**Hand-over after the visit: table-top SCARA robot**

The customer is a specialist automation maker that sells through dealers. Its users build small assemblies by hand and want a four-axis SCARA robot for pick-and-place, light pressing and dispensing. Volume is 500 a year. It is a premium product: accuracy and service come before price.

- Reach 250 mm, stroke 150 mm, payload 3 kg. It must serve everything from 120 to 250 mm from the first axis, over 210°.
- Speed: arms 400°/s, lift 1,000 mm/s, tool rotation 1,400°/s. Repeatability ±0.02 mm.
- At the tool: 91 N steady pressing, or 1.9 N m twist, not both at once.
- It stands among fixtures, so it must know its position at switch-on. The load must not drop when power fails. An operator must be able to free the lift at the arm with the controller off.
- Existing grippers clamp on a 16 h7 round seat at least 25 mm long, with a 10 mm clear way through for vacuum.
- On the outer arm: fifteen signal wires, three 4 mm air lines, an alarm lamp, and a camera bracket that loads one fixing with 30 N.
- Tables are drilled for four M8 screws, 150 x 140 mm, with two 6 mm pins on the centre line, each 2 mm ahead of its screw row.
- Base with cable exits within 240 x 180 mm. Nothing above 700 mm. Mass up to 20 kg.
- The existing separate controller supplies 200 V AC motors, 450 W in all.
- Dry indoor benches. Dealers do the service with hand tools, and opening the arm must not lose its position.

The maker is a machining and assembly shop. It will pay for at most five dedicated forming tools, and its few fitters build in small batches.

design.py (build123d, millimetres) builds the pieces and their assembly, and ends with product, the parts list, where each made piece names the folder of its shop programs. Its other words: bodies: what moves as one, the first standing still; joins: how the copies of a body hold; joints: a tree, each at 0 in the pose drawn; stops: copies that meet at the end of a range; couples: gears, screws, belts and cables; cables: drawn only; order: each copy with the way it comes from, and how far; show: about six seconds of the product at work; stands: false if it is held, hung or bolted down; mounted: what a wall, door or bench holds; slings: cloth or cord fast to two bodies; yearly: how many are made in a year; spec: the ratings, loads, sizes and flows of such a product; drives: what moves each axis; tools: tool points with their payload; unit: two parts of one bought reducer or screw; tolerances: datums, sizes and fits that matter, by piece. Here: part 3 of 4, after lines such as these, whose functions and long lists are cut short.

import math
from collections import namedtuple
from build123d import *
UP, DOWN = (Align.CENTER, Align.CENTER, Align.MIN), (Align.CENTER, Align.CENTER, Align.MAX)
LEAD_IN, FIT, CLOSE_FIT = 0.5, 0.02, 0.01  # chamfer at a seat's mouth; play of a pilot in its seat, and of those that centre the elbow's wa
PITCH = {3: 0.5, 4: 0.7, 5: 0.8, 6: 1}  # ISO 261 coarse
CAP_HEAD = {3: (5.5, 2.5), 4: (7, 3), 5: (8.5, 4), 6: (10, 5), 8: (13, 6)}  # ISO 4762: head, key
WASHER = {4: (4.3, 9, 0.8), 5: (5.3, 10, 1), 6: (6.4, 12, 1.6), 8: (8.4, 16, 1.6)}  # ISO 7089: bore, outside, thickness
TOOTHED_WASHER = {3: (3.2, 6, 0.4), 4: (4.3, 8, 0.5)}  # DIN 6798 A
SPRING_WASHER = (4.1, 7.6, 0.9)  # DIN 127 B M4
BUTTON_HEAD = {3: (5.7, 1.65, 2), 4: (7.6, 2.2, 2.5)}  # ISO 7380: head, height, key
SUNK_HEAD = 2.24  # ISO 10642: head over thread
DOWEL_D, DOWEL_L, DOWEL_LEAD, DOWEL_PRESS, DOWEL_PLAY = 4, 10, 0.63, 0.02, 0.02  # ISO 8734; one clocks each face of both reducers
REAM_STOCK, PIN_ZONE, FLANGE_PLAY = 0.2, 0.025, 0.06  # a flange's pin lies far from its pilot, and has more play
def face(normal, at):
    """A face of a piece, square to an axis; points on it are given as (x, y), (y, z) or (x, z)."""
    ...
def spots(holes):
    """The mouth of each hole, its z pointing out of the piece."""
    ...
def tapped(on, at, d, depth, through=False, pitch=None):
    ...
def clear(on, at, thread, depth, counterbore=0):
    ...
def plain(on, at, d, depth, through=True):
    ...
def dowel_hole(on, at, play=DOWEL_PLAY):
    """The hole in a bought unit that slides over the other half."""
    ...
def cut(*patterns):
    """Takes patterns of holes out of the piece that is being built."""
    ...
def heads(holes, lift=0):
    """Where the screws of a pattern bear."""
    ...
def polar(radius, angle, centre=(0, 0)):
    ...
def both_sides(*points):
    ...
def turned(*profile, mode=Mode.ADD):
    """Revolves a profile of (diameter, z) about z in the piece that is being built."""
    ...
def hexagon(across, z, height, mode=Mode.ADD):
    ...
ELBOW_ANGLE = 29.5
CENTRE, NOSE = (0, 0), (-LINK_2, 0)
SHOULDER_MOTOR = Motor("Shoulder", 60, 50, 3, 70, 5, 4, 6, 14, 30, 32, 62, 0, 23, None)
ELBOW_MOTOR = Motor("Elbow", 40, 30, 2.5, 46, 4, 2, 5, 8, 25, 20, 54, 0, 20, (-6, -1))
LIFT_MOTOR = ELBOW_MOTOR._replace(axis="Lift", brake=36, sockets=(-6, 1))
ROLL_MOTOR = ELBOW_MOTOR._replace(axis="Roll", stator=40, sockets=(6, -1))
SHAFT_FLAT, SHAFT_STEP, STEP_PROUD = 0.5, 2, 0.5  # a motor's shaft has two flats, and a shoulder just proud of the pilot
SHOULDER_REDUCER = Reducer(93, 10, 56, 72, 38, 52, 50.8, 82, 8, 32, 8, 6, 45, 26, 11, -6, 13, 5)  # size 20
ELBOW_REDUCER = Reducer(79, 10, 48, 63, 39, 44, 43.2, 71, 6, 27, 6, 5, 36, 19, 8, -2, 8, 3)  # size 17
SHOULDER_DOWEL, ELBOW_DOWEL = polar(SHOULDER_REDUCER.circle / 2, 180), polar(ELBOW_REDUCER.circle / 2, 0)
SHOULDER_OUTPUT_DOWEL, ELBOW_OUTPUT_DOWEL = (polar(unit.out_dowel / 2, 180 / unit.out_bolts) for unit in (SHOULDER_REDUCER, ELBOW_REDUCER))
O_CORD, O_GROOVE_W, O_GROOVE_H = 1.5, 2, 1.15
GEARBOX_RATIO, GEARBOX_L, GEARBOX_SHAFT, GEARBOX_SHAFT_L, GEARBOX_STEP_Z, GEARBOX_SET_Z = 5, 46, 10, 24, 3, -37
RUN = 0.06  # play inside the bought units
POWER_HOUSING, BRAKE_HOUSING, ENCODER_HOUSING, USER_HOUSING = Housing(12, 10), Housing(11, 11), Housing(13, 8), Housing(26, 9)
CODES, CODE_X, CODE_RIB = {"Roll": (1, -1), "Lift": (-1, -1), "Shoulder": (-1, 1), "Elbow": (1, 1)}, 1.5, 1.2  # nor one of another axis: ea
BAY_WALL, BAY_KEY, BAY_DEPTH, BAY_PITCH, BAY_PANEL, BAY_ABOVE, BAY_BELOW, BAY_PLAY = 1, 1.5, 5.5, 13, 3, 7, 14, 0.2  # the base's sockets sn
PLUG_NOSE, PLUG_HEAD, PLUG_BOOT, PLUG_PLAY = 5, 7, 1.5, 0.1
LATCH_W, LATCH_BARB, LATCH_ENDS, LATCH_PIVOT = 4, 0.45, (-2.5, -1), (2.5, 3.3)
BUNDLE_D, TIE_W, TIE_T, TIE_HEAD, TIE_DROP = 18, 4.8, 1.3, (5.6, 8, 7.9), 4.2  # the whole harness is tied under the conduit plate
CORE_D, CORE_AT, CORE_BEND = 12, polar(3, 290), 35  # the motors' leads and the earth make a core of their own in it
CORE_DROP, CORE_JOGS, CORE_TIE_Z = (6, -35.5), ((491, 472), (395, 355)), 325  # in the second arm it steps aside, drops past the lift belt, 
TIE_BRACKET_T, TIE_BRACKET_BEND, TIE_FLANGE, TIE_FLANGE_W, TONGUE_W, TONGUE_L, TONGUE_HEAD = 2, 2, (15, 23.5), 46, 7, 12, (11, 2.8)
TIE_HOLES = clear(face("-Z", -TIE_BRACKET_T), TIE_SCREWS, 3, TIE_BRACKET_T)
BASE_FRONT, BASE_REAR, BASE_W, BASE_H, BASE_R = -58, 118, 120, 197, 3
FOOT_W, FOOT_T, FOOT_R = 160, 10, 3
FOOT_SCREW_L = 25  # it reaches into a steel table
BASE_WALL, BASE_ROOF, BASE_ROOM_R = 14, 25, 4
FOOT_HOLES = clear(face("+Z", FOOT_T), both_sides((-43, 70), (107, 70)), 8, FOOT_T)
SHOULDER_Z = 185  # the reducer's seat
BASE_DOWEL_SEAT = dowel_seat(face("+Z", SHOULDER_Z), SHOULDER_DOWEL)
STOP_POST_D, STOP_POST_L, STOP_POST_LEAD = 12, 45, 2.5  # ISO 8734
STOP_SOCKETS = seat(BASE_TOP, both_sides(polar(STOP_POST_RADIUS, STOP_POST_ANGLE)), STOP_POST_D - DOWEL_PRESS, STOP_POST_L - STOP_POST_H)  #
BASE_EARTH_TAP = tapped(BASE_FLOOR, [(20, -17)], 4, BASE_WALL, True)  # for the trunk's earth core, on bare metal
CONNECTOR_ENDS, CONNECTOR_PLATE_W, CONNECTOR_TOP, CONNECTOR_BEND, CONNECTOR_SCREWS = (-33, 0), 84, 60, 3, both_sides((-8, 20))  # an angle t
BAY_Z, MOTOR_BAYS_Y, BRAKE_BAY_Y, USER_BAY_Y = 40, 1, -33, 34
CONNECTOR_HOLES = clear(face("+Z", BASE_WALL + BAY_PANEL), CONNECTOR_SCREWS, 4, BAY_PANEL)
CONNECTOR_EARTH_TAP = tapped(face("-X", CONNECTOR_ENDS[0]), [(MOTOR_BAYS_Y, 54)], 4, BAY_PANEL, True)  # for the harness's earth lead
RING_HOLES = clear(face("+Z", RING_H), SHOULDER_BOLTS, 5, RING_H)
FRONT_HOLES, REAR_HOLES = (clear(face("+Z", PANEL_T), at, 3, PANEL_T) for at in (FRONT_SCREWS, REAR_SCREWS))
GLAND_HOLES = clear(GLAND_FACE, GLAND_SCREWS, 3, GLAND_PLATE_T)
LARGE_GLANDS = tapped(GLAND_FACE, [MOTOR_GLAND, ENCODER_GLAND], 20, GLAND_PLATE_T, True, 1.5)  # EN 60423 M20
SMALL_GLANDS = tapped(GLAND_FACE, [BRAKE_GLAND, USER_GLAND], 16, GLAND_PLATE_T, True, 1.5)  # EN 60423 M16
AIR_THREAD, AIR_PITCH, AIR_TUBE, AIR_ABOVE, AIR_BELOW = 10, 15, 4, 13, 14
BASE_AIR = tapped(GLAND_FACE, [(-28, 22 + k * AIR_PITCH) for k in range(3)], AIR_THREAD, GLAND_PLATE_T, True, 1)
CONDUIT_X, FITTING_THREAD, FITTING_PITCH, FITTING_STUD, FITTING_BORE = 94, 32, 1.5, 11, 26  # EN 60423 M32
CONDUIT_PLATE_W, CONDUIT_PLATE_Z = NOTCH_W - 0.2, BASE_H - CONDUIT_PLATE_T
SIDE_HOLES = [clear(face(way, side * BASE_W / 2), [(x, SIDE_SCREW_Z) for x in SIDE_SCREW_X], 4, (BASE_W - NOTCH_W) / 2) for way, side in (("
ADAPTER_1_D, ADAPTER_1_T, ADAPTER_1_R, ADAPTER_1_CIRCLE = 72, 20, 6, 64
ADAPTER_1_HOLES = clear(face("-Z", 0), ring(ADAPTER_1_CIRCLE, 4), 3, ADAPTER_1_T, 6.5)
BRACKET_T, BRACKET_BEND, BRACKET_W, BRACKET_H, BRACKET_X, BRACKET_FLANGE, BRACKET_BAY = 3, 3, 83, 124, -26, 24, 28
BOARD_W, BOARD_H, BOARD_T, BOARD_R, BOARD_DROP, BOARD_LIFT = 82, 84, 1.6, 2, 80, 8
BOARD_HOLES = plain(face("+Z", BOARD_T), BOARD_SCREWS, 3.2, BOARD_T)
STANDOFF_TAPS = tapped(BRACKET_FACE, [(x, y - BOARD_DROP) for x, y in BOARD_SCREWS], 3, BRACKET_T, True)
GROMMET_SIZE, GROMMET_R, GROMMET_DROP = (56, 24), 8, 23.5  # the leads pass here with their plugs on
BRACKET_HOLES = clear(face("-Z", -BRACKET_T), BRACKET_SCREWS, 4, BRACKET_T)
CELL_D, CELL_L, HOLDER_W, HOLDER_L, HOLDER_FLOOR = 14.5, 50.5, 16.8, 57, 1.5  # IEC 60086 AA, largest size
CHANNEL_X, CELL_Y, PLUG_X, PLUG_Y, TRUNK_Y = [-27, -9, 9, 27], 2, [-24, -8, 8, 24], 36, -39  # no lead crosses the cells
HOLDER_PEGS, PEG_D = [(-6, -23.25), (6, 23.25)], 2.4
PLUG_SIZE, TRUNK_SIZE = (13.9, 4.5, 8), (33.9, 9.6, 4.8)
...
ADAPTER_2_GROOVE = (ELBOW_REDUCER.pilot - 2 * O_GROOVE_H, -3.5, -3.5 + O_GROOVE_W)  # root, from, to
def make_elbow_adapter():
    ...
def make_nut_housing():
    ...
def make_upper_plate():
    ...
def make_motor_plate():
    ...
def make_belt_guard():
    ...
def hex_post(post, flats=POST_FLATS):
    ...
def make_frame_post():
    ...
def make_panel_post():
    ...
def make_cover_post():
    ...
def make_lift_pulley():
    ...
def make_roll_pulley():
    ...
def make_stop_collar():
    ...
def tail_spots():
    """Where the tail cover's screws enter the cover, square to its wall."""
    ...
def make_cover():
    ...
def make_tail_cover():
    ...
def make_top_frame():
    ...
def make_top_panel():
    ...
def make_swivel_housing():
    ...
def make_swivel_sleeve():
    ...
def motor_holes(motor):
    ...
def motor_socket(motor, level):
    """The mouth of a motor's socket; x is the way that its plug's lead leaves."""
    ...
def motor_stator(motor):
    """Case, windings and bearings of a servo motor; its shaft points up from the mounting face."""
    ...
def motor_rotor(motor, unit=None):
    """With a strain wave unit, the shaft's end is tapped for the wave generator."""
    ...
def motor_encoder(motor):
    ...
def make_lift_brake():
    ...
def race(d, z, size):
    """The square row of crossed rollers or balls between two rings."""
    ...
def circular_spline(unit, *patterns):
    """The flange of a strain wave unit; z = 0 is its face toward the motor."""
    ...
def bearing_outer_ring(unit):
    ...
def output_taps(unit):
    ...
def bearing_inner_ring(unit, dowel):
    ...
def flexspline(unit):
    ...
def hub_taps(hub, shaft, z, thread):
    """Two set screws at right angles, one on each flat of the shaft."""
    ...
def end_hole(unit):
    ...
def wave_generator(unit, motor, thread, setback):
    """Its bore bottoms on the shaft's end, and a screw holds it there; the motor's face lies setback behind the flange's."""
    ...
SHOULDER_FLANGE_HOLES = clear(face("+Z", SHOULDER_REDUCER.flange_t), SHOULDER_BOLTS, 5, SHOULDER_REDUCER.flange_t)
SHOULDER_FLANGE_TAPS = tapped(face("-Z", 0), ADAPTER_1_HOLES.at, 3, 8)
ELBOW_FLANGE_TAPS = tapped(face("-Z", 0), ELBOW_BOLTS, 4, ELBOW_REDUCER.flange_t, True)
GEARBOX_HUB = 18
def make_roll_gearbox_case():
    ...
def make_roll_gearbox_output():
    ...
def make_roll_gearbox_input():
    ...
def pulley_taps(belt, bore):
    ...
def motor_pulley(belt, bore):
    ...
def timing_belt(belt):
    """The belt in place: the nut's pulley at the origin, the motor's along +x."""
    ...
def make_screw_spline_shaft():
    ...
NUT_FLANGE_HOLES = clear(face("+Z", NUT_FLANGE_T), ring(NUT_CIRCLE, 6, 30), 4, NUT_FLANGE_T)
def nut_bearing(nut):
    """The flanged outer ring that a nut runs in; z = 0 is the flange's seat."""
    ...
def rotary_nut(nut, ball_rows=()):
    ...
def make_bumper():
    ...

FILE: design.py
def make_elbow_stop_buffer():
    with BuildPart() as buffer:
        turned(*shank(*BUFFER_STUD), (BUFFER_D, 0), (BUFFER_D, BUFFER_L - LEAD_IN), (BUFFER_D - 2 * LEAD_IN, BUFFER_L), (0, BUFFER_L))
    return buffer.part


def make_shoulder_stop_pad():
    with BuildPart() as pad:
        Box(PAD_W, PAD_T, PAD_H)
    return pad.part


def dowel(d, length, lead):
    with BuildPart() as pin:
        with Locations((0, 0, lead)):
            Cylinder(d / 2, length - lead, align=UP)
        fillet(pin.edges().sort_by(Axis.Z)[-1], 0.08 * d)  # the end that is struck
        Cone(d / 2 - lead * math.tan(math.radians(15)), d / 2, lead, align=UP)
    return pin.part


def flat_ring(bore, d, thickness):
    with BuildPart() as washer:
        turned((bore, 0), (d, 0), (d, thickness), (bore, thickness))
    return washer.part


def toothed_washer(thread):
    bore, d, thickness = TOOTHED_WASHER[thread]
    with BuildPart() as washer:  # pressed flat
        add(flat_ring(bore, d, thickness))
        with PolarLocations(d / 2, 9):
            Box((d - bore) / 2, thickness, thickness, align=UP, mode=Mode.SUBTRACT)
    return washer.part


def make_jack_pillar():
    with BuildPart() as pillar:
        turned(*shank(JACK_PILLAR.stud, JACK_PILLAR.stud_l), (JACK_PILLAR_D, 0), (JACK_PILLAR_D, JACK_PILLAR.length), (0, JACK_PILLAR.length))
        hexagon(CAP_HEAD[4][1], JACK_PILLAR.length, -3, Mode.SUBTRACT)
    return pillar.part


def o_ring(bore):
    with BuildPart() as seal:
        Torus((bore + O_CORD) / 2, O_CORD / 2)
    return seal.part


def swivel_bearing_ring(outer):
    middle = (BEARING_D + BEARING_OD) / 2
    d, side = (middle + RUN, BEARING_OD) if outer else (middle, BEARING_D)
    land, edge = (middle + 2.6, BEARING_OD - 0.6) if outer else (middle - 2.6, BEARING_D + 0.6)
    with BuildPart() as bearing:
        turned((edge, 0), (land, 0), (land, 1), (d, 1), *race(d, BEARING_W / 2, 1), (d, BEARING_W - 1), (land, BEARING_W - 1), (land, BEARING_W), (edge, BEARING_W), (side, BEARING_W - 0.3), (side, 0.3))
    return bearing.part


def make_circlip():
    with BuildPart() as clip:
        with BuildSketch():
            Circle(CIRCLIP_GROOVE / 2 + CIRCLIP_W)
            Circle(CIRCLIP_GROOVE / 2, mode=Mode.SUBTRACT)
            Rectangle(5, CIRCLIP_GROOVE, align=(Align.CENTER, Align.MAX), mode=Mode.SUBTRACT)
        extrude(amount=CIRCLIP_T)
    return clip.part


PAWL_Z = 4 * RIB_PITCH - SOCKET_DEPTH + CLIP_LIP  # from the clip's top: where its pawls catch behind a rib of the conduit


def make_conduit_clip():
    """The locking band round a fitting's socket; its two pawls reach through the wall."""
    with BuildPart() as clip:
        turned((SOCKET_D - 1, PAWL_Z + 1.2), (CONDUIT_D, PAWL_Z + 1.2), (CONDUIT_D - 1.4, PAWL_Z), (CONDUIT_D - 1.4, PAWL_Z - 1.1), (SOCKET_D - 1, PAWL_Z - 1.1))
        Box(PAWL_W, SOCKET_D, CLIP_H, align=DOWN, mode=Mode.INTERSECT)
        turned((FITTING_D, -CLIP_H), (SOCKET_D, -CLIP_H), (SOCKET_D, 0), (FITTING_D, 0))
    return clip.part


def conduit_socket(mouth, length, lip, bore):
    """A fitting's socket, with the seat of its clip and the slot where a screwdriver frees it."""
    d, (slot_l, slot_w, slot_h) = SOCKET_D - 1, RELEASE_SLOT
    with BuildPart() as socket:
        turned((bore, mouth - length), (FITTING_D, mouth - length), (d, mouth - length + 1), (d, mouth - 1), (d - 2, mouth), (CONDUIT_D, mouth), (CONDUIT_D, mouth - SOCKET_DEPTH), (bore, mouth - SOCKET_DEPTH))
        add(Pos(0, 0, mouth - lip) * make_conduit_clip(), mode=Mode.SUBTRACT)
        with Locations((-d / 2, 0, mouth - lip - CLIP_H - 3)):
            Box(2 * slot_h, slot_w, slot_l, align=DOWN, mode=Mode.SUBTRACT)
    return socket.part


def make_straight_fitting():
    with BuildPart() as fitting:
        turned((FITTING_BORE, -FITTING_STUD), (FITTING_THREAD - 2, -FITTING_STUD), (FITTING_THREAD, 1 - FITTING_STUD), (FITTING_THREAD, 0), (SOCKET_D - 1, 0), (SOCKET_D - 1, 4), (FITTING_D, 5),
               (FITTING_D, FITTING_H - SOCKET_DEPTH), (FITTING_BORE, FITTING_H - SOCKET_DEPTH))
        add(conduit_socket(FITTING_H, SOCKET_DEPTH + 1, CLIP_LIP + RIB_PITCH, FITTING_BORE))
    return fitting.part

def make_elbow_fitting():
    outlet = Location((0, 0, ELBOW_RISE), (0, 90, 0))
    with BuildPart() as fitting:
        turned((0, -FITTING_STUD), (FITTING_THREAD - 2, -FITTING_STUD), (FITTING_THREAD, 1 - FITTING_STUD), (FITTING_THREAD, 0), (FITTING_D, 0), (FITTING_D, ELBOW_RISE), (0, ELBOW_RISE))
        with Locations(Location((0, 0, ELBOW_RISE), (90, 0, 0))):
            Sphere(FITTING_D / 2)
        with Locations(outlet):
            Cylinder(FITTING_D / 2, ELBOW_NECK, align=UP)
        add(outlet * conduit_socket(ELBOW_REACH, ELBOW_REACH - ELBOW_NECK, CLIP_LIP, FITTING_BORE))
        turned((0, -FITTING_STUD), (FITTING_BORE, -FITTING_STUD), (FITTING_BORE, 0), (FITTING_ROOM, 4), (FITTING_ROOM, ELBOW_RISE), (0, ELBOW_RISE), mode=Mode.SUBTRACT)
        with Locations(Location((0, 0, ELBOW_RISE), (90, 0, 0))):
            Sphere(FITTING_ROOM / 2, mode=Mode.SUBTRACT)
        with Locations(outlet):
            Cylinder(FITTING_ROOM / 2, ELBOW_REACH, align=UP, mode=Mode.SUBTRACT)
        with BuildSketch(Plane.XY.offset(ELBOW_RISE - ELBOW_BEND)):
            Circle(ELBOW_THROAT / 2)
        revolve(axis=Axis((ELBOW_BEND, 0, ELBOW_RISE - ELBOW_BEND), (0, 1, 0)), revolution_arc=90, mode=Mode.SUBTRACT)
    return fitting.part


def cable_tie(d, head_x, *corners):
    """A tie round a bundle and what it is tied to, whose corners on one side are listed; its tail is cut off."""
    first = Vector(corners[0])
    touch = polar(d / 2, math.degrees(math.atan2(first.Y, first.X) + math.acos(d / 2 / first.length)))
    with BuildSketch() as inside:
        with BuildLine():
            ThreePointArc(touch, (-d / 2, 0), (touch[0], -touch[1]))
            Polyline(*[(x, -y) for x, y in (touch, *corners) if y], *reversed(corners), touch)
        make_face()
    with BuildPart() as tie:
        with BuildSketch():
            offset(inside.sketch, TIE_T)
            add(inside.sketch, mode=Mode.SUBTRACT)
        extrude(amount=TIE_W, dir=(0, 0, -1))
        with Locations((head_x + math.copysign(TIE_T / 2 + TIE_HEAD[0] / 2, head_x), 0, -TIE_W / 2)):
            Box(*TIE_HEAD)
    return tie.part


def make_harness_tie():
    back = BUNDLE_D / 2 + TIE_BRACKET_T
    return cable_tie(BUNDLE_D, back, (back, TONGUE_W / 2))


def make_core_tie():
    return cable_tie(CORE_D, -CORE_D / 2, (CORE_D / 2 + 1.5 * POST_CORNER, POST_FLATS / 2), (CORE_D / 2 + 2 * POST_CORNER, 0))


def conduit_path():
    """From the elbow fitting to the base: x from the swivel's axis, z from the table."""
    crown, belly, foot = CONDUIT_BENDS
    top, mouth = FITTING_Z + ELBOW_RISE, BASE_H + FITTING_H
    back, drop = CONDUIT_STRAIGHT + crown - CONDUIT_SPAN, top - crown - mouth
    straight = math.sqrt(back**2 + drop**2 - 2 * (belly + foot) * back)
    lean = math.degrees(math.atan2(drop, belly + foot - back) - math.atan2(straight, belly + foot))
    a, b, c = (CONDUIT_STRAIGHT, top - crown), (CONDUIT_STRAIGHT + crown - belly, top - crown), (CONDUIT_SPAN + foot, mouth)
    with BuildLine(Plane.XZ) as path:
        Line((ELBOW_REACH - SOCKET_DEPTH, top), polar(crown, 90, a))
        CenterArc(a, crown, 90, -90)
        CenterArc(b, belly, 0, -lean)
        Line(polar(belly, -lean, b), polar(foot, 180 - lean, c))
        CenterArc(c, foot, 180 - lean, lean)
        Line((CONDUIT_SPAN, mouth), (CONDUIT_SPAN, mouth - SOCKET_DEPTH))
    return path.wire()


def make_conduit():
    path = conduit_path()
    ribs = round(path.length / RIB_PITCH)

    def hoop(share, d):
        return Wire.make_circle(d / 2, Plane(path @ share, x_dir=(0, 1, 0), z_dir=path % share))

    rib = ((0.15, CONDUIT_ROOT), (0.27, CONDUIT_D), (0.73, CONDUIT_D), (0.85, CONDUIT_ROOT))
    outside = [hoop(0, CONDUIT_ROOT), *[hoop((k + part) / ribs, d) for k in range(ribs) for part, d in rib], hoop(1, CONDUIT_ROOT)]
    inside = [hoop(k / 40, CONDUIT_BORE) for k in range(41)]
    skins = [Shell.make_loft(hoops, ruled=True).faces() for hoops in (outside, inside)]
    with BuildPart() as conduit:
        add(Solid(Shell([*skins[0], *skins[1], Face(outside[0], [inside[0]]), Face(outside[-1], [inside[-1]])])).fix())
    return conduit.part


def cable_gland(thread, cable):
    flats, height = thread + 4, thread + 6
    with BuildPart() as gland:
        hexagon(flats, 0, 5)
        hexagon(flats, 7, height / 3)
        turned((0, -8), (thread - 1.4, -8), (thread, -7.3), (thread, 7), (flats - 1, 7), (flats - 1, height - 5), (cable + 5, height), (0, height))
        cut(plain(face("+Z", height), [CENTRE], cable + 0.2, height + 8))
    return gland.part


def make_air_union():
    with BuildPart() as union:
        hexagon(12, 0, 3.5)
        turned((0, -AIR_BELOW), (7.5, -AIR_BELOW), (7.5, 2 - AIR_BELOW), (AIR_THREAD - 1, 2 - AIR_BELOW), (AIR_THREAD, 2.5 - AIR_BELOW), (AIR_THREAD, AIR_ABOVE - 3), (7, AIR_ABOVE - 2.5), (7, AIR_ABOVE - 1.2), (9, AIR_ABOVE - 1.2), (9, AIR_ABOVE), (0, AIR_ABOVE))
        cut(plain(face("+Z", AIR_ABOVE), [CENTRE], AIR_TUBE + 0.2, AIR_ABOVE + AIR_BELOW))
    return union.part


def make_alarm_lamp():
    with BuildPart() as lamp:
        turned((0, -AIR_BELOW), (AIR_THREAD - 1, -AIR_BELOW), (AIR_THREAD, 0.5 - AIR_BELOW), (AIR_THREAD, 0), (12, 0), (12, 4), (10, 4), (10, 12), (0, 12))
        fillet(lamp.edges().group_by(Axis.Z)[-1], 3.5)
    return lamp.part


def make_brake_release_switch():
    half, catch = 6.6, -SWITCH_PANEL - 0.05
    with BuildPart() as switch:
        Box(2 * half, 8.2, SWITCH_DEPTH, align=DOWN)
        with BuildSketch(Plane.XZ):  # its two catches
            Polygon((-half - 0.8, catch), (-half, catch - 4.5), (half, catch - 4.5), (half + 0.8, catch), align=None)
        extrude(amount=1.9, both=True)
        with Locations(*[(x, 0, -SWITCH_DEPTH) for x in SWITCH_TABS]):
            Box(0.8, 2.8, SWITCH_TAB_L, align=DOWN)
        Box(15, 10.5, 2, align=UP)
        with BuildSketch(Plane.XZ):  # rocker
            Polygon((-5, 2), (5, 2), (5, 6.5), (0, 4), (-5, 3.5), align=None)
        extrude(amount=3.2, both=True)
    return switch.part


def make_user_socket():
    with BuildPart() as socket:
        with BuildSketch():
            RectangleRounded(12.5, 39.2, 1)
        extrude(amount=1)
        with BuildSketch() as shell:
            Trapezoid(25, 8, 80, rotation=90)
            fillet(shell.vertices(), 2.4)
        extrude(amount=7)
        with BuildSketch():
            RectangleRounded(SOCKET_CUT[0] - 1, SOCKET_CUT[1] - 1, 2)
        extrude(amount=-AIR_BELOW)
        contacts = [(x, (k - (count - 1) / 2) * 2.74) for x, count in ((1.4, 8), (-1.4, 7)) for k in range(count)]
        cut(plain(face("+Z", 7), contacts, 1.1, 4), clear(face("+Z", 1), both_sides((0, SOCKET_SCREWS / 2)), 3, 1))
    return socket.part


def bay_section(housing, code, play=0):
    length, width = (side - 2 * BAY_WALL for side in housing)
    with BuildSketch() as section:
        Rectangle(length - play, width - play)
        chamfer(section.vertices().group_by(Axis.X)[-1], BAY_KEY)  # it goes in one way round
        if code:
            with Locations((CODES[code][0] * CODE_X, CODES[code][1] * width / 2)):
                Rectangle(CODE_RIB + play, 2 * CODE_RIB + play, mode=Mode.SUBTRACT)
    return section.sketch


def bay_room(housing, code):
    """A socket's hollow, and the notch for its plug's latch; z = 0 is its mouth."""
    with BuildPart() as room:
        extrude(bay_section(housing, code), BAY_DEPTH, dir=(0, 0, -1))
        with Locations((-housing.length / 2, 0, LATCH_ENDS[1])):
            Box(2 * LATCH_BARB + PLUG_PLAY, LATCH_W + 2 * PLUG_PLAY, LATCH_ENDS[1] - LATCH_ENDS[0] + PLUG_PLAY, align=DOWN)
    return room.part


def bay_places(bays):
    return [(0, (k - (bays - 1) / 2) * BAY_PITCH) for k in range(bays)]


def panel_socket(housing, codes=(None,)):
    """z = 0 is the back of the sheet."""
    width, catch = bay_width(housing, len(codes)), BAY_PANEL + 0.05
    with BuildPart() as socket:
        with BuildSketch(Plane.XY.offset(-BAY_BELOW)):
            RectangleRounded(housing.length, width, 0.5)
        extrude(amount=BAY_BELOW + BAY_ABOVE)
        Box(housing.length + 2, width + 2, 1.5, align=DOWN)
        with BuildSketch(Plane.YZ):  # its two catches
            Polygon((-width / 2 - 0.6, catch), (width / 2 + 0.6, catch), (width / 2, BAY_ABOVE), (-width / 2, BAY_ABOVE), align=None)
        extrude(amount=2, both=True)
        for place, code in zip(bay_places(len(codes)), codes):
            add(Pos(*place, BAY_ABOVE) * bay_room(housing, code), mode=Mode.SUBTRACT)
    return socket.part


def angled_plug(housing, code=None):
    """z = 0 is the socket's mouth. The lead leaves toward +x; a finger on the rocker at the other end frees the latch."""
    (tip, catch), (low, high), gap = LATCH_ENDS, LATCH_PIVOT, PLUG_PLAY
    rocker = [(-1, low), (gap, low), (gap, catch - gap / 2), (-LATCH_BARB, catch - gap / 2), (gap, tip), (gap + 1, tip), (gap + 1, low), (1.8, PLUG_HEAD), (0.8, PLUG_HEAD), (0.3, high), (-1, high)]
    with BuildPart() as plug:
        Box(*housing, PLUG_HEAD, align=UP)
        chamfer(plug.edges().group_by(Axis.Z)[-1], LEAD_IN)
        with BuildSketch(Plane.YZ.offset(housing.length / 2)):
            with Locations((0, PLUG_HEAD / 2)):
                RectangleRounded(housing.width - 1.5, PLUG_HEAD - 1.5, 2)
        extrude(amount=PLUG_BOOT)
        extrude(bay_section(housing, code, PLUG_PLAY), PLUG_NOSE, dir=(0, 0, -1))
        with BuildSketch(Plane.XZ):
            Polygon(*[(-housing.length / 2 - out, z) for out, z in rocker], align=None)
        extrude(amount=LATCH_W / 2, both=True)
    return plug.part


def board_plug(size, code=None):
    with BuildPart() as plug:
        Box(*size, align=UP)
        with Locations((0, size[1] / 2, size[2])):
            Box(size[0] / 2, 1.2, 2, align=(Align.CENTER, Align.MAX, Align.MAX), mode=Mode.SUBTRACT)  # its key
        if code:  # each axis has its notch in another place
            with Locations(((list(CODES).index(code) - 1.5) * 2 * CODE_RIB, -size[1] / 2, size[2])):
                Box(CODE_RIB, CODE_RIB, 2, align=(Align.CENTER, Align.MIN, Align.MAX), mode=Mode.SUBTRACT)
    return plug.part


def make_cell_holder():
    axis = HOLDER_FLOOR + CELL_D / 2
    with BuildPart() as holder:
        Box(HOLDER_W, HOLDER_L, axis + 2.8, align=UP)
        with Locations((0, 0, axis + 0.08)):
            Cylinder(CELL_D / 2 + 0.1, CELL_L + 0.02, rotation=(90, 0, 0), mode=Mode.SUBTRACT)
        with Locations(*HOLDER_PEGS):
            Cylinder(PEG_D / 2, BOARD_T, align=DOWN)
    return holder.part


def make_cell():
    with BuildPart() as cell:
        turned((0, 0), (CELL_D - 0.8, 0), (CELL_D, 0.5), (CELL_D, CELL_L - 1.7), (CELL_D - 0.8, CELL_L - 1.2), (5.1, CELL_L - 1.2), (5.1, CELL_L), (0, CELL_L))
    return cell.part


def make_grommet():
    wall, lip = 1, 2
    with BuildPart() as grommet:
        for grow, top, height, mode in ((lip, wall, wall, Mode.ADD), (0, 0, BRACKET_T, Mode.ADD), (lip, -BRACKET_T, wall, Mode.ADD), (-wall, wall, BRACKET_T + 2 * wall, Mode.SUBTRACT)):
            with BuildSketch(Plane.XY.offset(top)):
                RectangleRounded(GROMMET_SIZE[0] + 2 * grow, GROMMET_SIZE[1] + 2 * grow, GROMMET_R + grow)
            extrude(amount=-height, mode=mode)
    return grommet.part


def make_edge_strip():
    """The channel that lines the belt guard's notch; its jaws are a little closer than the sheet is thick."""
    inner, outer, top, pinch = GUARD_NOTCH_R - EDGE_STRIP_WALL, GUARD_NOTCH_R + EDGE_STRIP_GRIP, BELT_GUARD_T + EDGE_STRIP_WALL, 0.1
    with BuildPart() as strip:
        with BuildSketch(Plane.XZ):
            Polygon((inner, -EDGE_STRIP_WALL), (outer, -EDGE_STRIP_WALL), (outer, pinch), (GUARD_NOTCH_R, 0), (GUARD_NOTCH_R, BELT_GUARD_T), (outer, BELT_GUARD_T - pinch), (outer, top), (inner, top), align=None)
        revolve(axis=Axis.Z, revolution_arc=180)
    return strip.part


def make_cover_insert():
    with BuildPart() as insert:
        Cylinder((INSERT_D + INSERT_KNURL) / 2, INSERT_L, align=UP)
        Cylinder(INSERT_FLANGE[0] / 2, INSERT_FLANGE[1], align=DOWN)
        cut(INSERT_TAP)
    return insert.part


def make_earth_terminal():
    with BuildPart() as terminal:
        Cylinder(4, WASHER_T, align=UP)
        Box(4, 11, WASHER_T, align=(Align.CENTER, Align.MIN, Align.MIN))
        with Locations((0, 6, 0)):
            Box(4, 6, 3.5, align=(Align.CENTER, Align.MIN, Align.MIN))
        cut(plain(face("+Z", WASHER_T), [CENTRE], 4.3, WASHER_T))
    return terminal.part


def shank(d, length, top=0):
    tip = 0.12 * d
    return [(0, -length), (d - 2 * tip, -length), (d, tip - length), (d, top)]


def cap_screw(d, length):
    head, key = CAP_HEAD[d]
    with BuildPart() as screw:
        turned(*shank(d, length), (head, 0), (head, 0.9 * d), (0.9 * head, d), (0, d))
        hexagon(key, d, -0.55 * d, Mode.SUBTRACT)
    return screw.part


def button_screw(d, length):
    head, height, key = BUTTON_HEAD[d]
    with BuildPart() as screw:
        with BuildSketch(Plane.XZ):
            with BuildLine():
                Polyline((0.2 * head, height), (0, height), *[(x / 2, z) for x, z in shank(d, length)], (head / 2, 0), (head / 2, 0.15 * height))
                RadiusArc((head / 2, 0.15 * height), (0.2 * head, height), -0.55 * head)
            make_face()
        revolve(axis=Axis.Z)
        hexagon(key, height, -0.65 * height, Mode.SUBTRACT)
    return screw.part


def sunk_screw(d, length):
    with BuildPart() as screw:
        turned(*shank(d, length, (1 - SUNK_HEAD) * d / 2), (SUNK_HEAD * d, 0), (0, 0))
        hexagon(BUTTON_HEAD[d][2], 0, -0.44 * d, Mode.SUBTRACT)
    return screw.part


def set_screw(d, length):
    with BuildPart() as screw:
        turned(*shank(d, length), (0, 0))
        hexagon(d / 2, 0, -0.4 * length, Mode.SUBTRACT)
    return screw.part


BOARD_STANDOFF, ROLL_STANDOFF, SPACER, JACK_POST = Post(BOARD_LIFT, 3, 6, 3, 5.5), Post(STANDOFF_L, 4, 8, 4, 12), Post(SPACER_L, 4, 10, 4, 6), Post(5, 3, 6, 3, 3)
GUARD_STANDOFF, JACK_PILLAR = Post(40, 4, 6, 4, 10), Post(35, 4, 8, 0, 0)

# ================================================================ where the pieces stand
FLIP = Rot(180, 0, 0)
TABLE = Pos(0, 0, FOOT_SCREW_L - FOOT_T - WASHER[8][2])  # heights count from the table's top; the foot screws reach into it
ARM_1 = TABLE * Pos(0, 0, ARM_Z)
ARM_2 = TABLE * Pos(*ELBOW_AT) * Rot(0, 0, ELBOW_ANGLE)
FRAME = ARM_2 * Pos(0, 0, FRAME_Z)
QUILL = ARM_2 * Pos(*NOSE)
FRONT = TABLE * Plane((BASE_FRONT, 0, 0), x_dir=(0, -1, 0), z_dir=(-1, 0, 0)).location
REAR = TABLE * Plane.YZ.offset(BASE_REAR).location
CONDUIT_PLATE = TABLE * Pos(CONDUIT_X, 0, CONDUIT_PLATE_Z)
WEB = CONDUIT_PLATE * Plane.YZ.offset(BRACKET_X + BRACKET_T).location
BOARD = WEB * Pos(0, -BOARD_DROP, BOARD_LIFT)
REDUCER_1 = TABLE * Pos(0, 0, SHOULDER_Z)
ADAPTER_1 = REDUCER_1 * Pos(0, 0, -ADAPTER_1_T)
MOTOR_1 = ADAPTER_1 * Rot(0, 0, -90)
RING = REDUCER_1 * Pos(0, 0, SHOULDER_REDUCER.flange_t)
TAIL_CAP, END_CAP = ARM_1 * Pos(ARM_ENDS[1], 0), ARM_1 * Pos(ARM_ENDS[0], 0) * Rot(0, 0, 180)
PADS = [ARM_1 * Rot(0, 0, side * DOG_ANGLE) * Pos(DOG_RADIUS + PAD_W / 2, side * PAD_T / 2, -DOG_H / 2) for side in (1, -1)]
ACCESS = ARM_1 * Pos(0, 0, ARM_H - ACCESS_CAP_T)
REDUCER_2 = FRAME * Pos(0, 0, ELBOW_SUNK) * FLIP
OUTPUT_2 = TABLE * Pos(*ELBOW_AT, FRAME_Z + ELBOW_SUNK) * FLIP
ADAPTER_2 = FRAME * Pos(0, 0, ADAPTER_2_FLOOR)
MOTOR_2 = ADAPTER_2 * Pos(0, 0, ADAPTER_2_T) * FLIP
UPPER = ARM_2 * Pos(0, 0, UPPER_Z)
SPLINE_SEAT, SCREW_SEAT = QUILL * Pos(0, 0, FRAME_TOP_Z), QUILL * Pos(0, 0, UPPER_TOP_Z)
SPLINE, SCREW = SPLINE_SEAT * Rot(0, 0, belt_phases(ROLL_BELT)[0]), SCREW_SEAT * Rot(0, 0, belt_phases(LIFT_BELT)[0])
SHAFT = SPLINE * Pos(0, 0, SHAFT_Z - FRAME_TOP_Z)
COLLARS = [SHAFT * Pos(0, 0, z) * Rot(0, 0, turn) for z, turn in zip((TOOL_SEAT_L, SHAFT_L - COLLAR_H), COLLAR_TURNS)]
LIFT_PULLEY, ROLL_PULLEY = SCREW * Pos(0, 0, NUT_PROUD - LIFT_PULLEY_SUNK), SPLINE * Pos(0, 0, NUT_PROUD - ROLL_PULLEY_SUNK)
LIFT_PLATE, ROLL_PLATE = ARM_2 * Pos(LIFT_X, 0, UPPER_TOP_Z), ARM_2 * Pos(ROLL_X, 0, FRAME_TOP_Z + STANDOFF_L)
MOTOR_3 = LIFT_PLATE * Rot(0, 0, 180)
ROTOR_3 = LIFT_PLATE * Rot(0, 0, belt_phases(LIFT_BELT)[1])
PULLEY_3 = ROTOR_3 * Pos(0, 0, LIFT_MOTOR.pilot_h + STEP_PROUD + PULLEY_SPACER[2])
GEARBOX = ROLL_PLATE * Pos(0, 0, MOTOR_PLATE_T) * FLIP
OUTPUT_4 = ROLL_PLATE * Pos(0, 0, MOTOR_PLATE_T) * Rot(0, 0, belt_phases(ROLL_BELT)[1]) * FLIP
PULLEY_4 = OUTPUT_4 * Pos(0, 0, GEARBOX_STEP_Z)
LIFT_BELT_Z, ROLL_BELT_Z = ((TABLE.inverse() * pulley * Pos(0, 0, belt.hub_l + PULLEY_FLANGE_T + (belt.width + BELT_PLAY) / 2)).position.Z for pulley, belt in ((PULLEY_3, LIFT_BELT), (PULLEY_4, ROLL_BELT)))
ROTOR_4 = GEARBOX * Pos(0, 0, -GEARBOX_L)
MOTOR_4 = ROTOR_4 * Rot(0, 0, -90)
EARTH_POINTS = [TABLE * Plane((CONNECTOR_ENDS[0], *CONNECTOR_EARTH_TAP.at[0]), x_dir=(0, -1, 0), z_dir=(-1, 0, 0)).location,
                FRAME * Pos(*FRAME_EARTH_TAP.at[0], FRAME_T) * Rot(0, 0, -90), TABLE * Pos(*BASE_EARTH_TAP.at[0], BASE_WALL) * Rot(0, 0, 90)]
MOTOR_SOCKET, BRAKE_SOCKET, USER_SOCKET = (TABLE * Plane((CONNECTOR_ENDS[0] + BAY_PANEL, y, BAY_Z), x_dir=(0, 0, 1), z_dir=(-1, 0, 0)).location for y in (MOTOR_BAYS_Y, BRAKE_BAY_Y, USER_BAY_Y))
BASE_PLUGS = {f"{axis} power": MOTOR_SOCKET * Pos(*place, BAY_ABOVE) for axis, place in zip(CODES, bay_places(len(CODES)))} | {"Brake": BRAKE_SOCKET * Pos(0, 0, BAY_ABOVE), "User": USER_SOCKET * Pos(0, 0, BAY_ABOVE)}
ARM_PLUGS = {f"{motor.axis} {kind}": place * motor_socket(motor, level) for motor, place in ((ELBOW_MOTOR, MOTOR_2), (LIFT_MOTOR, MOTOR_3), (ROLL_MOTOR, MOTOR_4)) for kind, level in (("power", 0), ("signal", 2))}
ARM_PLUGS["Brake"] = MOTOR_3 * motor_socket(LIFT_MOTOR, 1)
BELT_GUARD = ARM_2 * Pos(0, 0, UPPER_TOP_Z + GUARD_STANDOFF.length)
TOP_FRAME = ARM_2 * Pos(0, 0, TOP_FRAME_Z)
TOP = ARM_2 * Pos(0, 0, TOP_Z)
COVER = ARM_2 * Pos(0, 0, COVER_Z)
SWIVEL_SEAT = TOP * Pos(SWIVEL_X, 0, TOP_T)
TAIL_SPOTS = [COVER * spot for spot in tail_spots()]
INSERT_SEAT = Pos(0, 0, -COVER_WALL - INSERT_KNURL)  # the flange's rim meets the curved wall
CONDUIT = TABLE * Pos(*SWIVEL_AT) * Rot(0, 0, CONDUIT_ANGLE)
SWIVEL = CONDUIT * Pos(0, 0, TOP_FACE_Z)
LIFT_RANGE = [  # from bumper to bumper: the controller's 150 mm stroke and its overrun
    UPPER_TOP_Z + NUT_PROUD - LIFT_PULLEY_SUNK + LIFT_PULLEY_H - (SHAFT_Z + SHAFT_L - COLLAR_H - BUMPER_T),
    FRAME_Z - BOSS_H - (SHAFT_Z + TOOL_SEAT_L + COLLAR_H + BUMPER_T)]


def fit(piece, place, *patterns, lift=0):
    """Copies of a screw or fitting in patterns of holes of a piece that stands at place."""
    return [place * head * piece for holes in patterns for head in heads(holes, lift)]


def stand(piece, place, points, z=0):
    return [place * Pos(*point, z) * piece for point in points]


def set_screws(place, shaft, hub, z, d, length):
    return fit(set_screw(d, length), place, *hub_taps(hub, shaft, z, d), lift=(shaft - hub) / 2 - SHAFT_FLAT + length)


def plugged(lead, plug):
    """A lead's plugs: that in the base, then that on the second arm."""
    return [places[lead] * plug for places in (BASE_PLUGS, ARM_PLUGS) if lead in places]


if __name__ == "__main__":
    motor_plate, collar, union, clip = make_motor_plate(), make_stop_collar(), make_air_union(), make_conduit_clip()
    washers, toothed, pin = {d: flat_ring(*sizes) for d, sizes in WASHER.items()}, {d: toothed_washer(d) for d in TOOTHED_WASHER}, Pos(0, 0, -DOWEL_L / 2) * dowel(DOWEL_D, DOWEL_L, DOWEL_LEAD)
    cushion = flat_ring(3.2, CUSHION_D, CUSHION_T)
    assembly = Compound(children=[
        TABLE * make_base_body(),  # Base body-1
        *fit(washers[8], TABLE, FOOT_HOLES),  # Foot washer
        *fit(cap_screw(8, FOOT_SCREW_L), TABLE, FOOT_HOLES, lift=WASHER[8][2]),  # Foot screw
        FRONT * make_front_panel(),  # Front panel-1
        *fit(button_screw(3, 8), FRONT, FRONT_HOLES, lift=TOOTHED_WASHER[3][2]),  # Front panel screw
        REAR * make_rear_cover(),  # Rear cover-1
        *fit(button_screw(3, 8), REAR, REAR_HOLES, lift=TOOTHED_WASHER[3][2]),  # Rear cover screw
        REAR * make_gland_plate(),  # Gland plate-1
        *fit(button_screw(3, 10), REAR, GLAND_HOLES, lift=TOOTHED_WASHER[3][2]),  # Gland plate screw
        *fit(toothed[3], FRONT, FRONT_HOLES) + fit(toothed[3], REAR, REAR_HOLES, GLAND_HOLES),  # Panel washer
        *fit(cable_gland(20, 10), REAR, LARGE_GLANDS),  # Large cable gland
        *fit(cable_gland(16, 7), REAR, SMALL_GLANDS),  # Small cable gland
        *fit(union, REAR, BASE_AIR),  # Base air union
        CONDUIT_PLATE * make_conduit_plate(),  # Conduit plate-1
        *fit(button_screw(4, 25), TABLE, *SIDE_HOLES),  # Conduit plate screw
        TABLE * Pos(CONDUIT_X, 0, BASE_H) * make_straight_fitting(),  # Straight fitting-1
        TABLE * Pos(CONDUIT_X, 0, BASE_H + FITTING_H - CLIP_LIP - RIB_PITCH) * clip,  # Straight fitting clip-1
        CONDUIT_PLATE * make_tie_bracket(),  # Tie bracket-1
        *fit(cap_screw(3, 12), CONDUIT_PLATE, TIE_HOLES),  # Tie bracket screw
        CONDUIT_PLATE * Pos(0, 0, -TIE_DROP) * make_harness_tie(),  # Harness tie-1
        ARM_2 * Pos(*CORE_TIE_AT, CORE_TIE_Z) * make_core_tie(),  # Motor lead tie-1
        CONDUIT * make_conduit(),  # Conduit-1
        CONDUIT_PLATE * make_board_bracket(),  # Board bracket-1
        *fit(cap_screw(4, 10), CONDUIT_PLATE, BRACKET_HOLES),  # Bracket screw
        *fit(hex_post(BOARD_STANDOFF, 5.5), CONDUIT_PLATE, STANDOFF_TAPS),  # Board standoff
        WEB * Pos(0, -GROMMET_DROP) * make_grommet(),  # Grommet-1
        BOARD * make_battery_board(),  # Battery board-1
        *fit(button_screw(3, 6), BOARD, BOARD_HOLES),  # Board screw
        *stand(make_cell_holder(), BOARD, [(x, CELL_Y) for x in CHANNEL_X], BOARD_T),  # Cell holder
        *stand(Rot(-90, 0, 0) * make_cell(), BOARD, [(x, CELL_Y - CELL_L / 2) for x in CHANNEL_X], BOARD_T + HOLDER_FLOOR + CELL_D / 2),  # Backup cell
        BOARD * Pos(PLUG_X[0], PLUG_Y, BOARD_T) * board_plug(PLUG_SIZE, "Shoulder"),  # Shoulder encoder connector-1
        BOARD * Pos(PLUG_X[1], PLUG_Y, BOARD_T) * board_plug(PLUG_SIZE, "Lift"),  # Lift encoder connector-1
        BOARD * Pos(PLUG_X[2], PLUG_Y, BOARD_T) * board_plug(PLUG_SIZE, "Roll"),  # Roll encoder connector-1
        BOARD * Pos(PLUG_X[3], PLUG_Y, BOARD_T) * board_plug(PLUG_SIZE, "Elbow"),  # Elbow encoder connector-1
        BOARD * Pos(0, TRUNK_Y, BOARD_T) * board_plug(TRUNK_SIZE),  # Encoder trunk connector-1
        TABLE * make_connector_plate(),  # Connector plate-1
        *fit(toothed[4], TABLE, CONNECTOR_HOLES),  # Connector washer
        *fit(cap_screw(4, 12), TABLE, CONNECTOR_HOLES, lift=TOOTHED_WASHER[4][2]),  # Connector screw
        MOTOR_SOCKET * panel_socket(POWER_HOUSING, CODES),  # Motor connector-1
        BRAKE_SOCKET * panel_socket(BRAKE_HOUSING),  # Brake connector-1
        USER_SOCKET * panel_socket(USER_HOUSING),  # User connector-1
        *plugged("Shoulder power", angled_plug(POWER_HOUSING, "Shoulder")),  # Shoulder power plug
        *plugged("Elbow power", angled_plug(POWER_HOUSING, "Elbow")),  # Elbow power plug
        *plugged("Lift power", angled_plug(POWER_HOUSING, "Lift")),  # Lift power plug
        *plugged("Roll power", angled_plug(POWER_HOUSING, "Roll")),  # Roll power plug
        *plugged("Elbow signal", angled_plug(ENCODER_HOUSING, "Elbow")),  # Elbow signal plug
        *plugged("Lift signal", angled_plug(ENCODER_HOUSING, "Lift")),  # Lift signal plug
        *plugged("Roll signal", angled_plug(ENCODER_HOUSING, "Roll")),  # Roll signal plug
        *plugged("Brake", angled_plug(BRAKE_HOUSING)),  # Brake plug
        *plugged("User", angled_plug(USER_HOUSING)),  # User plug
        *[place * make_earth_terminal() for place in EARTH_POINTS],  # Earth terminal
        *[place * Pos(0, 0, WASHER_T) * flat_ring(*SPRING_WASHER) for place in EARTH_POINTS],  # Earth washer
        *[place * Pos(0, 0, WASHER_T + SPRING_WASHER[2]) * button_screw(4, 8) for place in EARTH_POINTS],  # Earth screw
        *fit(dowel(STOP_POST_D, STOP_POST_L, STOP_POST_LEAD), TABLE, STOP_SOCKETS, lift=-STOP_SOCKETS.depth),  # Stop post
        *fit(pin, TABLE, BASE_DOWEL_SEAT) + fit(pin, ARM_1, *ARM_DOWEL_SEATS) + fit(pin, FRAME, FRAME_DOWEL_SEAT),  # Reducer dowel

        REDUCER_1 * circular_spline(SHOULDER_REDUCER, SHOULDER_FLANGE_HOLES, SHOULDER_FLANGE_TAPS, dowel_hole(face("-Z", 0), SHOULDER_DOWEL, FLANGE_PLAY)),  # Shoulder circular spline-1
        REDUCER_1 * bearing_outer_ring(SHOULDER_REDUCER),  # Shoulder bearing outer ring-1
        REDUCER_1 * bearing_inner_ring(SHOULDER_REDUCER, SHOULDER_OUTPUT_DOWEL),  # Shoulder bearing inner ring-1
        REDUCER_1 * flexspline(SHOULDER_REDUCER),  # Shoulder flexspline-1
        REDUCER_1 * wave_generator(SHOULDER_REDUCER, SHOULDER_MOTOR, 4, ADAPTER_1_T),  # Shoulder wave generator-1
        *fit(cap_screw(5, 12), REDUCER_1, end_hole(SHOULDER_REDUCER)),  # Shoulder end screw
        *set_screws(REDUCER_1, SHOULDER_MOTOR.shaft, SHOULDER_REDUCER.hub, SHOULDER_REDUCER.set_z, 4, 6),  # Shoulder set screw
        REDUCER_1 * Pos(0, 0, O_GROOVE_H / 2) * o_ring(SHOULDER_REDUCER.pilot),  # Shoulder O-ring-1
        ADAPTER_1 * make_shoulder_adapter(),  # Shoulder adapter-1
        *fit(cap_screw(3, 20), ADAPTER_1, ADAPTER_1_HOLES),  # Shoulder adapter screw
        ADAPTER_1 * Pos(0, 0, O_GROOVE_H / 2) * o_ring(SHOULDER_MOTOR.pilot),  # Shoulder motor O-ring-1
        MOTOR_1 * motor_stator(SHOULDER_MOTOR),  # Shoulder motor stator-1
        MOTOR_1 * motor_encoder(SHOULDER_MOTOR),  # Shoulder encoder-1
        ADAPTER_1 * motor_rotor(SHOULDER_MOTOR, SHOULDER_REDUCER),  # Shoulder motor rotor-1
        *fit(cap_screw(5, 16), MOTOR_1, motor_holes(SHOULDER_MOTOR)),  # Shoulder motor screw
        RING * make_shoulder_ring(),  # Shoulder ring-1
        *fit(washers[5], RING, RING_HOLES),  # Shoulder ring washer
        *fit(cap_screw(5, 40), RING, RING_HOLES, lift=WASHER[5][2]),  # Shoulder ring screw
        ARM_1 * make_first_arm(),  # First arm-1
        *fit(washers[6], ARM_1, ARM_SHOULDER_HOLES),  # Shoulder output washer
        *fit(cap_screw(6, 20), ARM_1, ARM_SHOULDER_HOLES, lift=WASHER[6][2]),  # Shoulder output screw
        *fit(washers[5], ARM_1, ARM_ELBOW_HOLES),  # Elbow output washer
        *fit(cap_screw(5, 16), ARM_1, ARM_ELBOW_HOLES, lift=WASHER[5][2]),  # Elbow output screw
        END_CAP * make_arm_end_cap(),  # Arm end cap-1
        *fit(cap_screw(4, 16), END_CAP, CAP_HOLES),  # End cap screw
        TAIL_CAP * make_arm_tail_cap(),  # Arm tail cap-1
        *fit(cap_screw(6, 20), TAIL_CAP, TAIL_HOLES),  # Tail cap screw
        *fit(dowel(*TAIL_DOWEL), ARM_1, TAIL_DOWEL_SEATS, lift=-TAIL_DOWEL_SEATS.depth),  # Tail cap dowel
        *[place * make_shoulder_stop_pad() for place in PADS],  # Shoulder stop pad
        *fit(make_elbow_stop_buffer(), ARM_1, *BUFFER_TAPS),  # Elbow stop buffer
        ACCESS * make_access_cap(),  # Access cap-1
        *fit(sunk_screw(3, 8), ACCESS, ACCESS_HOLES),  # Access cap screw
        FRAME * make_second_arm_frame(),  # Second arm frame-1
        REDUCER_2 * circular_spline(ELBOW_REDUCER, ELBOW_FLANGE_TAPS, dowel_hole(face("-Z", 0), ELBOW_DOWEL, FLANGE_PLAY)),  # Elbow circular spline-1
        REDUCER_2 * bearing_outer_ring(ELBOW_REDUCER),  # Elbow bearing outer ring-1
        OUTPUT_2 * bearing_inner_ring(ELBOW_REDUCER, ELBOW_OUTPUT_DOWEL),  # Elbow bearing inner ring-1
        OUTPUT_2 * flexspline(ELBOW_REDUCER),  # Elbow flexspline-1
        REDUCER_2 * wave_generator(ELBOW_REDUCER, ELBOW_MOTOR, 3, ADAPTER_2_FLOOR + ADAPTER_2_T - ELBOW_SUNK),  # Elbow wave generator-1
        *fit(cap_screw(3, 10), REDUCER_2, end_hole(ELBOW_REDUCER)),  # Elbow end screw
        *set_screws(REDUCER_2, ELBOW_MOTOR.shaft, ELBOW_REDUCER.hub, ELBOW_REDUCER.set_z, 3, 5),  # Elbow set screw
        REDUCER_2 * Pos(0, 0, O_GROOVE_H / 2) * o_ring(ELBOW_REDUCER.pilot),  # Elbow O-ring-1
        *fit(cap_screw(4, 16), FRAME, FRAME_ELBOW_HOLES),  # Elbow reducer screw
        ADAPTER_2 * make_elbow_adapter(),  # Elbow adapter-1
        ADAPTER_2 * Pos(0, 0, ADAPTER_2_GROOVE[1] + O_GROOVE_W / 2) * o_ring(45.5),  # Adapter O-ring-1
        *fit(cap_screw(3, 20), ADAPTER_2, ADAPTER_2_HOLES),  # Elbow adapter screw
        MOTOR_2 * motor_stator(ELBOW_MOTOR),  # Elbow motor stator-1
        MOTOR_2 * motor_encoder(ELBOW_MOTOR),  # Elbow encoder-1
        MOTOR_2 * motor_rotor(ELBOW_MOTOR, ELBOW_REDUCER),  # Elbow motor rotor-1
        *fit(cap_screw(4, 12), MOTOR_2, motor_holes(ELBOW_MOTOR)),  # Elbow motor screw
        SPLINE_SEAT * nut_bearing(SPLINE_NUT),  # Spline nut bearing-1
        SPLINE * rotary_nut(SPLINE_NUT, SPLINE_ANGLES),  # Spline nut-1
        *fit(button_screw(4, 16), SPLINE_SEAT, NUT_FLANGE_HOLES),  # Spline flange screw
        ROLL_PULLEY * make_roll_pulley(),  # Roll pulley-1
        *fit(cap_screw(3, 16), ROLL_PULLEY, ROLL_PULLEY_HOLES),  # Roll pulley screw
        QUILL * Pos(0, 0, ROLL_BELT_Z) * timing_belt(ROLL_BELT),  # Roll belt-1
        *fit(hex_post(ROLL_STANDOFF, 7), FRAME, FRAME_STANDOFF_TAPS),  # Roll standoff
        *fit(make_jack_pillar(), FRAME, FRAME_PILLAR_TAPS),  # Jack pillar
        *[place * motor_plate for place in (ROLL_PLATE, LIFT_PLATE)],  # Motor plate
        *[copy for place in (ROLL_PLATE, LIFT_PLATE) for copy in stand(washers[4], place, MOTOR_SLOTS, MOTOR_PLATE_T)],  # Motor plate washer
        *[copy for place in (ROLL_PLATE, LIFT_PLATE) for copy in stand(cap_screw(4, 12), place, MOTOR_SLOTS, MOTOR_PLATE_T + WASHER_T)],  # Motor plate screw
        *[copy for place in (ROLL_PLATE, LIFT_PLATE) for copy in fit(set_screw(3, JACK_L), place, JACK_TAPS, lift=JACK_TIP + JACK_L - JACK_TAPS.face[1])],  # Tension screw
        GEARBOX * make_roll_gearbox_case(),  # Roll gearbox case-1
        OUTPUT_4 * make_roll_gearbox_output(),  # Roll gearbox output-1
        GEARBOX * make_roll_gearbox_input(),  # Roll gearbox input-1
        set_screws(GEARBOX, ROLL_MOTOR.shaft, GEARBOX_HUB, GEARBOX_SET_Z, 3, 5)[0],  # Gearbox set screw-1
        *fit(cap_screw(4, 12), GEARBOX, motor_holes(ROLL_MOTOR)),  # Gearbox screw
        PULLEY_4 * motor_pulley(ROLL_BELT, GEARBOX_SHAFT),  # Roll drive pulley-1
        *set_screws(PULLEY_4, GEARBOX_SHAFT, PULLEY_HUB_D, ROLL_BELT.hub_l / 2, 3, 4),  # Roll pulley set screw
        MOTOR_4 * motor_stator(ROLL_MOTOR),  # Roll motor stator-1
        MOTOR_4 * motor_encoder(ROLL_MOTOR),  # Roll encoder-1
        ROTOR_4 * motor_rotor(ROLL_MOTOR),  # Roll motor rotor-1
        *fit(cap_screw(4, 12), MOTOR_4, motor_holes(ROLL_MOTOR)),  # Roll motor screw
        SPLINE_SEAT * make_nut_housing(),  # Nut housing-1
        *fit(cap_screw(4, 25), FRAME, FRAME_HOUSING_HOLES),  # Nut housing screw
        *fit(make_frame_post(), FRAME, FRAME_POST_TAPS),  # Frame post
        UPPER * make_upper_plate(),  # Upper plate-1
        SCREW_SEAT * nut_bearing(SCREW_NUT),  # Screw nut bearing-1
        SCREW * rotary_nut(SCREW_NUT),  # Screw nut-1
        *stand(cap_screw(4, 20), SCREW_SEAT, [at for at in NUT_FLANGE_HOLES.at if abs(at[0]) > 1], NUT_FLANGE_T),  # Screw flange screw
        *stand(make_cover_post(), ARM_2, DECK_SCREWS, UPPER_TOP_Z + NUT_FLANGE_T),  # Cover post
        LIFT_PULLEY * make_lift_pulley(),  # Lift pulley-1
        *fit(cap_screw(3, 16), LIFT_PULLEY, LIFT_PULLEY_HOLES),  # Lift pulley screw
        QUILL * Pos(0, 0, LIFT_BELT_Z) * timing_belt(LIFT_BELT),  # Lift belt-1
        MOTOR_3 * motor_stator(LIFT_MOTOR),  # Lift motor stator-1
        MOTOR_3 * make_lift_brake(),  # Lift brake-1
        MOTOR_3 * motor_encoder(LIFT_MOTOR),  # Lift encoder-1
        ROTOR_3 * motor_rotor(LIFT_MOTOR),  # Lift motor rotor-1
        *fit(cap_screw(4, 12), MOTOR_3, motor_holes(LIFT_MOTOR)),  # Lift motor screw
        PULLEY_3 * FLIP * flat_ring(*PULLEY_SPACER),  # Pulley spacer-1
        PULLEY_3 * motor_pulley(LIFT_BELT, LIFT_MOTOR.shaft),  # Lift drive pulley-1
        *set_screws(PULLEY_3, LIFT_MOTOR.shaft, PULLEY_HUB_D, LIFT_BELT.hub_l / 2, 3, 5),  # Lift pulley set screw
        *fit(hex_post(GUARD_STANDOFF, 7), UPPER, UPPER_GUARD_TAPS),  # Guard standoff
        BELT_GUARD * make_belt_guard(),  # Belt guard-1
        *fit(button_screw(4, 8), BELT_GUARD, BELT_GUARD_HOLES),  # Guard screw
        BELT_GUARD * Pos(*CORE_DROP) * make_edge_strip(),  # Edge strip-1
        SHAFT * make_screw_spline_shaft(),  # Screw spline shaft-1
        *[place * collar for place in COLLARS],  # Stop collar
        *[screw for place in COLLARS for screw in fit(cap_screw(4, 12), place, COLLAR_HOLE)],  # Collar screw
        *[place * Pos(0, 0, z) * make_bumper() for place, z in zip(COLLARS, (COLLAR_H, -BUMPER_T))],  # Bumper
        *stand(make_panel_post(), ARM_2, FRONT_POSTS + REAR_POSTS, UPPER_TOP_Z),  # Panel post
        TOP_FRAME * make_top_frame(),  # Top frame-1
        *fit(sunk_screw(4, 12), TOP_FRAME, TOP_POST_HOLES),  # Top frame screw
        TOP * make_top_panel(),  # Top panel-1
        *fit(toothed[4], TOP, TOP_SCREW_HOLES),  # Top panel washer
        *fit(button_screw(4, 10), TOP, TOP_SCREW_HOLES, lift=TOOTHED_WASHER[4][2]),  # Top panel screw
        *fit(hex_post(SPACER, 7), TOP, TOP_SPACER_HOLES),  # Accessory spacer
        TOP * Pos(SOCKET_X, 0, TOP_T) * make_user_socket(),  # User socket-1
        *fit(hex_post(JACK_POST, 5), TOP, TOP_SOCKET_TAPS, lift=1),  # Jack post
        fit(union, TOP, TOP_AIR_TAPS)[0],  # Black air union-1
        fit(union, TOP, TOP_AIR_TAPS)[1],  # Red air union-1
        fit(union, TOP, TOP_AIR_TAPS)[2],  # White air union-1
        *fit(make_alarm_lamp(), TOP, TOP_LAMP_TAP),  # Alarm lamp
        TOP * Pos(*SWITCH_AT, TOP_T) * make_brake_release_switch(),  # Brake release switch-1
        SWIVEL_SEAT * make_swivel_housing(),  # Swivel housing-1
        *fit(cap_screw(3, 12), TOP, TOP_SWIVEL_HOLES),  # Swivel housing screw
        *[SWIVEL_SEAT * Pos(0, 0, z) * swivel_bearing_ring(True) for z in (0, BEARING_W)],  # Swivel bearing outer ring
        *[SWIVEL * Pos(0, 0, z) * swivel_bearing_ring(False) for z in (0, BEARING_W)],  # Swivel bearing inner ring
        SWIVEL * make_swivel_sleeve(),  # Swivel sleeve-1
        SWIVEL * Pos(0, 0, -CIRCLIP_T) * make_circlip(),  # Swivel circlip-1
        SWIVEL * Pos(0, 0, SLEEVE_TOP) * make_elbow_fitting(),  # Elbow fitting-1
        CONDUIT * Pos(ELBOW_REACH - CLIP_LIP, 0, FITTING_Z + ELBOW_RISE) * Rot(0, 90, 0) * clip,  # Elbow fitting clip-1
        *fit(set_screw(3, SLEEVE_SET_L), SWIVEL, SLEEVE_SET_TAP, lift=SLEEVE_SET_L - (SLEEVE_FLATS - FITTING_THREAD) / 2),  # Sleeve set screw
        *stand(cushion, ARM_2, DECK_SCREWS, UPPER_TOP_Z + NUT_FLANGE_T + COVER_POST.length) + stand(cushion, ARM_2, RIM_SCREWS, TOP_Z),  # Cover cushion
        COVER * make_cover(),  # Cover-1
        *fit(button_screw(3, 8), COVER, DECK_HOLES, RIM_HOLES),  # Cover screw
        *[spot * INSERT_SEAT * make_cover_insert() for spot in TAIL_SPOTS],  # Cover insert
        COVER * make_tail_cover(),  # Tail cover-1
        *[screw for spot in TAIL_SPOTS for screw in fit(button_screw(3, 6), spot, TAIL_COVER_HOLE)],  # Tail cover screw
    ])


# ================================================================ the product
def xyz(*point):
    return [round(value, 3) for value in Vector(*point)]


def at(place, *point):
    return xyz((place * Pos(*point)).position)


def copies(name, count=1, first=1):
    return [f"{name}-{k}" for k in range(first, first + count)]


def one(*names):
    return [f"{name}-1" for name in names]


def taps(*patterns):
    return [{"male": False, "d": holes.d, "pitch": holes.pitch, "from": at(spot, 0, 0, 0), "to": at(spot, 0, 0, -holes.depth)} for holes in patterns for spot in spots(holes)]


def stud(d, length, pitch=None):
    return [{"male": True, "d": d, "pitch": pitch or PITCH[d], "from": [0, 0, 0], "to": [0, 0, -length]}]


def post_threads(post):
    return stud(post.stud, post.stud_l) + taps(tapped(face("+Z", post.length), [CENTRE], post.thread, post.thread_l))


def made(name, material, finish, threads=None):
    return {name: {"folder": name.lower().replace(" ", "_"), "material": material, "finish": finish, **({"threads": threads} if threads else {})}}


def bought(name, what, material, finish, grams, threads=None, **words):
    return {name: {"bought": what, "material": material, "finish": finish, "grams": grams, **({"threads": threads} if threads else {}), **words}}


def servo(axis, what, stator, rotor, encoder, threads=None):
    return bought(f"{axis} motor stator", what, "steel", "black paint", stator) | bought(f"{axis} motor rotor", what, "steel", "steel", rotor, threads) | bought(f"{axis} encoder", what, "PBT", "dark red plastic", encoder)


def strain_wave(axis, what, unit, motor, thread, flange_taps, grams):
    parts = (("circular spline", taps(flange_taps)), ("bearing outer ring", None), ("bearing inner ring", taps(output_taps(unit))), ("flexspline", None), ("wave generator", taps(*hub_taps(unit.hub, motor.shaft, unit.set_z, thread))))
    return {name: piece for (part, threads), mass in zip(parts, grams) for name, piece in bought(f"{axis} {part}", what, "hardened steel", "steel", mass, threads).items()}


def belt_drive(axis, belt, bore, belt_grams, pulley_grams):
    loop = f"timing belt {belt.form.name}, {BELT_PITCH} mm pitch, {belt.width} wide, endless, {belt.teeth * BELT_PITCH} long, {belt.teeth} teeth"
    pulley = f"timing pulley {belt.form.name}, {belt.motor_teeth} teeth, flanged, for a belt {belt.width} wide, bore {bore}"
    return bought(f"{axis} belt", loop, "glass-corded neoprene rubber", "black rubber", belt_grams, flexible=True) | bought(f"{axis} drive pulley", pulley, "aluminium", BARE, pulley_grams, taps(*pulley_taps(belt, bore)))


def conduit_fitting(name, what, grams):
    return bought(name, what, "PA66", BLACK, grams, stud(FITTING_THREAD, FITTING_STUD, FITTING_PITCH)) | bought(f"{name} clip", what, "PA66", "#4a505c plastic", 5)


def lead_plug(lead, what, finish, grams):
    return bought(f"{lead} plug", f"latching angled plug, {what}", "PA66", finish, grams)


EXTRUDED, PLATE, SHEET, STEEL_SHEET, FREE_CUTTING = "aluminium 6063-T6", "aluminium 6061-T6", "aluminium 5052-H32", "steel DC01", "free-cutting steel 11SMnPb30"
WHITE, WHITE_ABS, BLACK, BARE = "#f0f1f4 paint", "#f0f1f4 plastic", "#141414 plastic", "aluminium"
LIFT_SERVO = "AC servo motor 200 V 100 W, 40 frame, with coded sockets, absolute encoder and spring-applied brake 0.32 N m, 24 V 6 W, with a varistor across its coil"
SCREW_SPLINE = "ball screw spline 16 x 16, hollow, with two rotary nuts in angular contact bearings"
PLANETARY = "precision planetary gearbox 5 to 1, 40 frame, backlash 1 arc minute"
SWIVEL_BEARING = "deep groove ball bearing 6807-2RS, 35 x 47 x 7"
AIR_UNION = "bulkhead push-in air union for 4 mm tube, M10 x 1, 0.8 MPa"
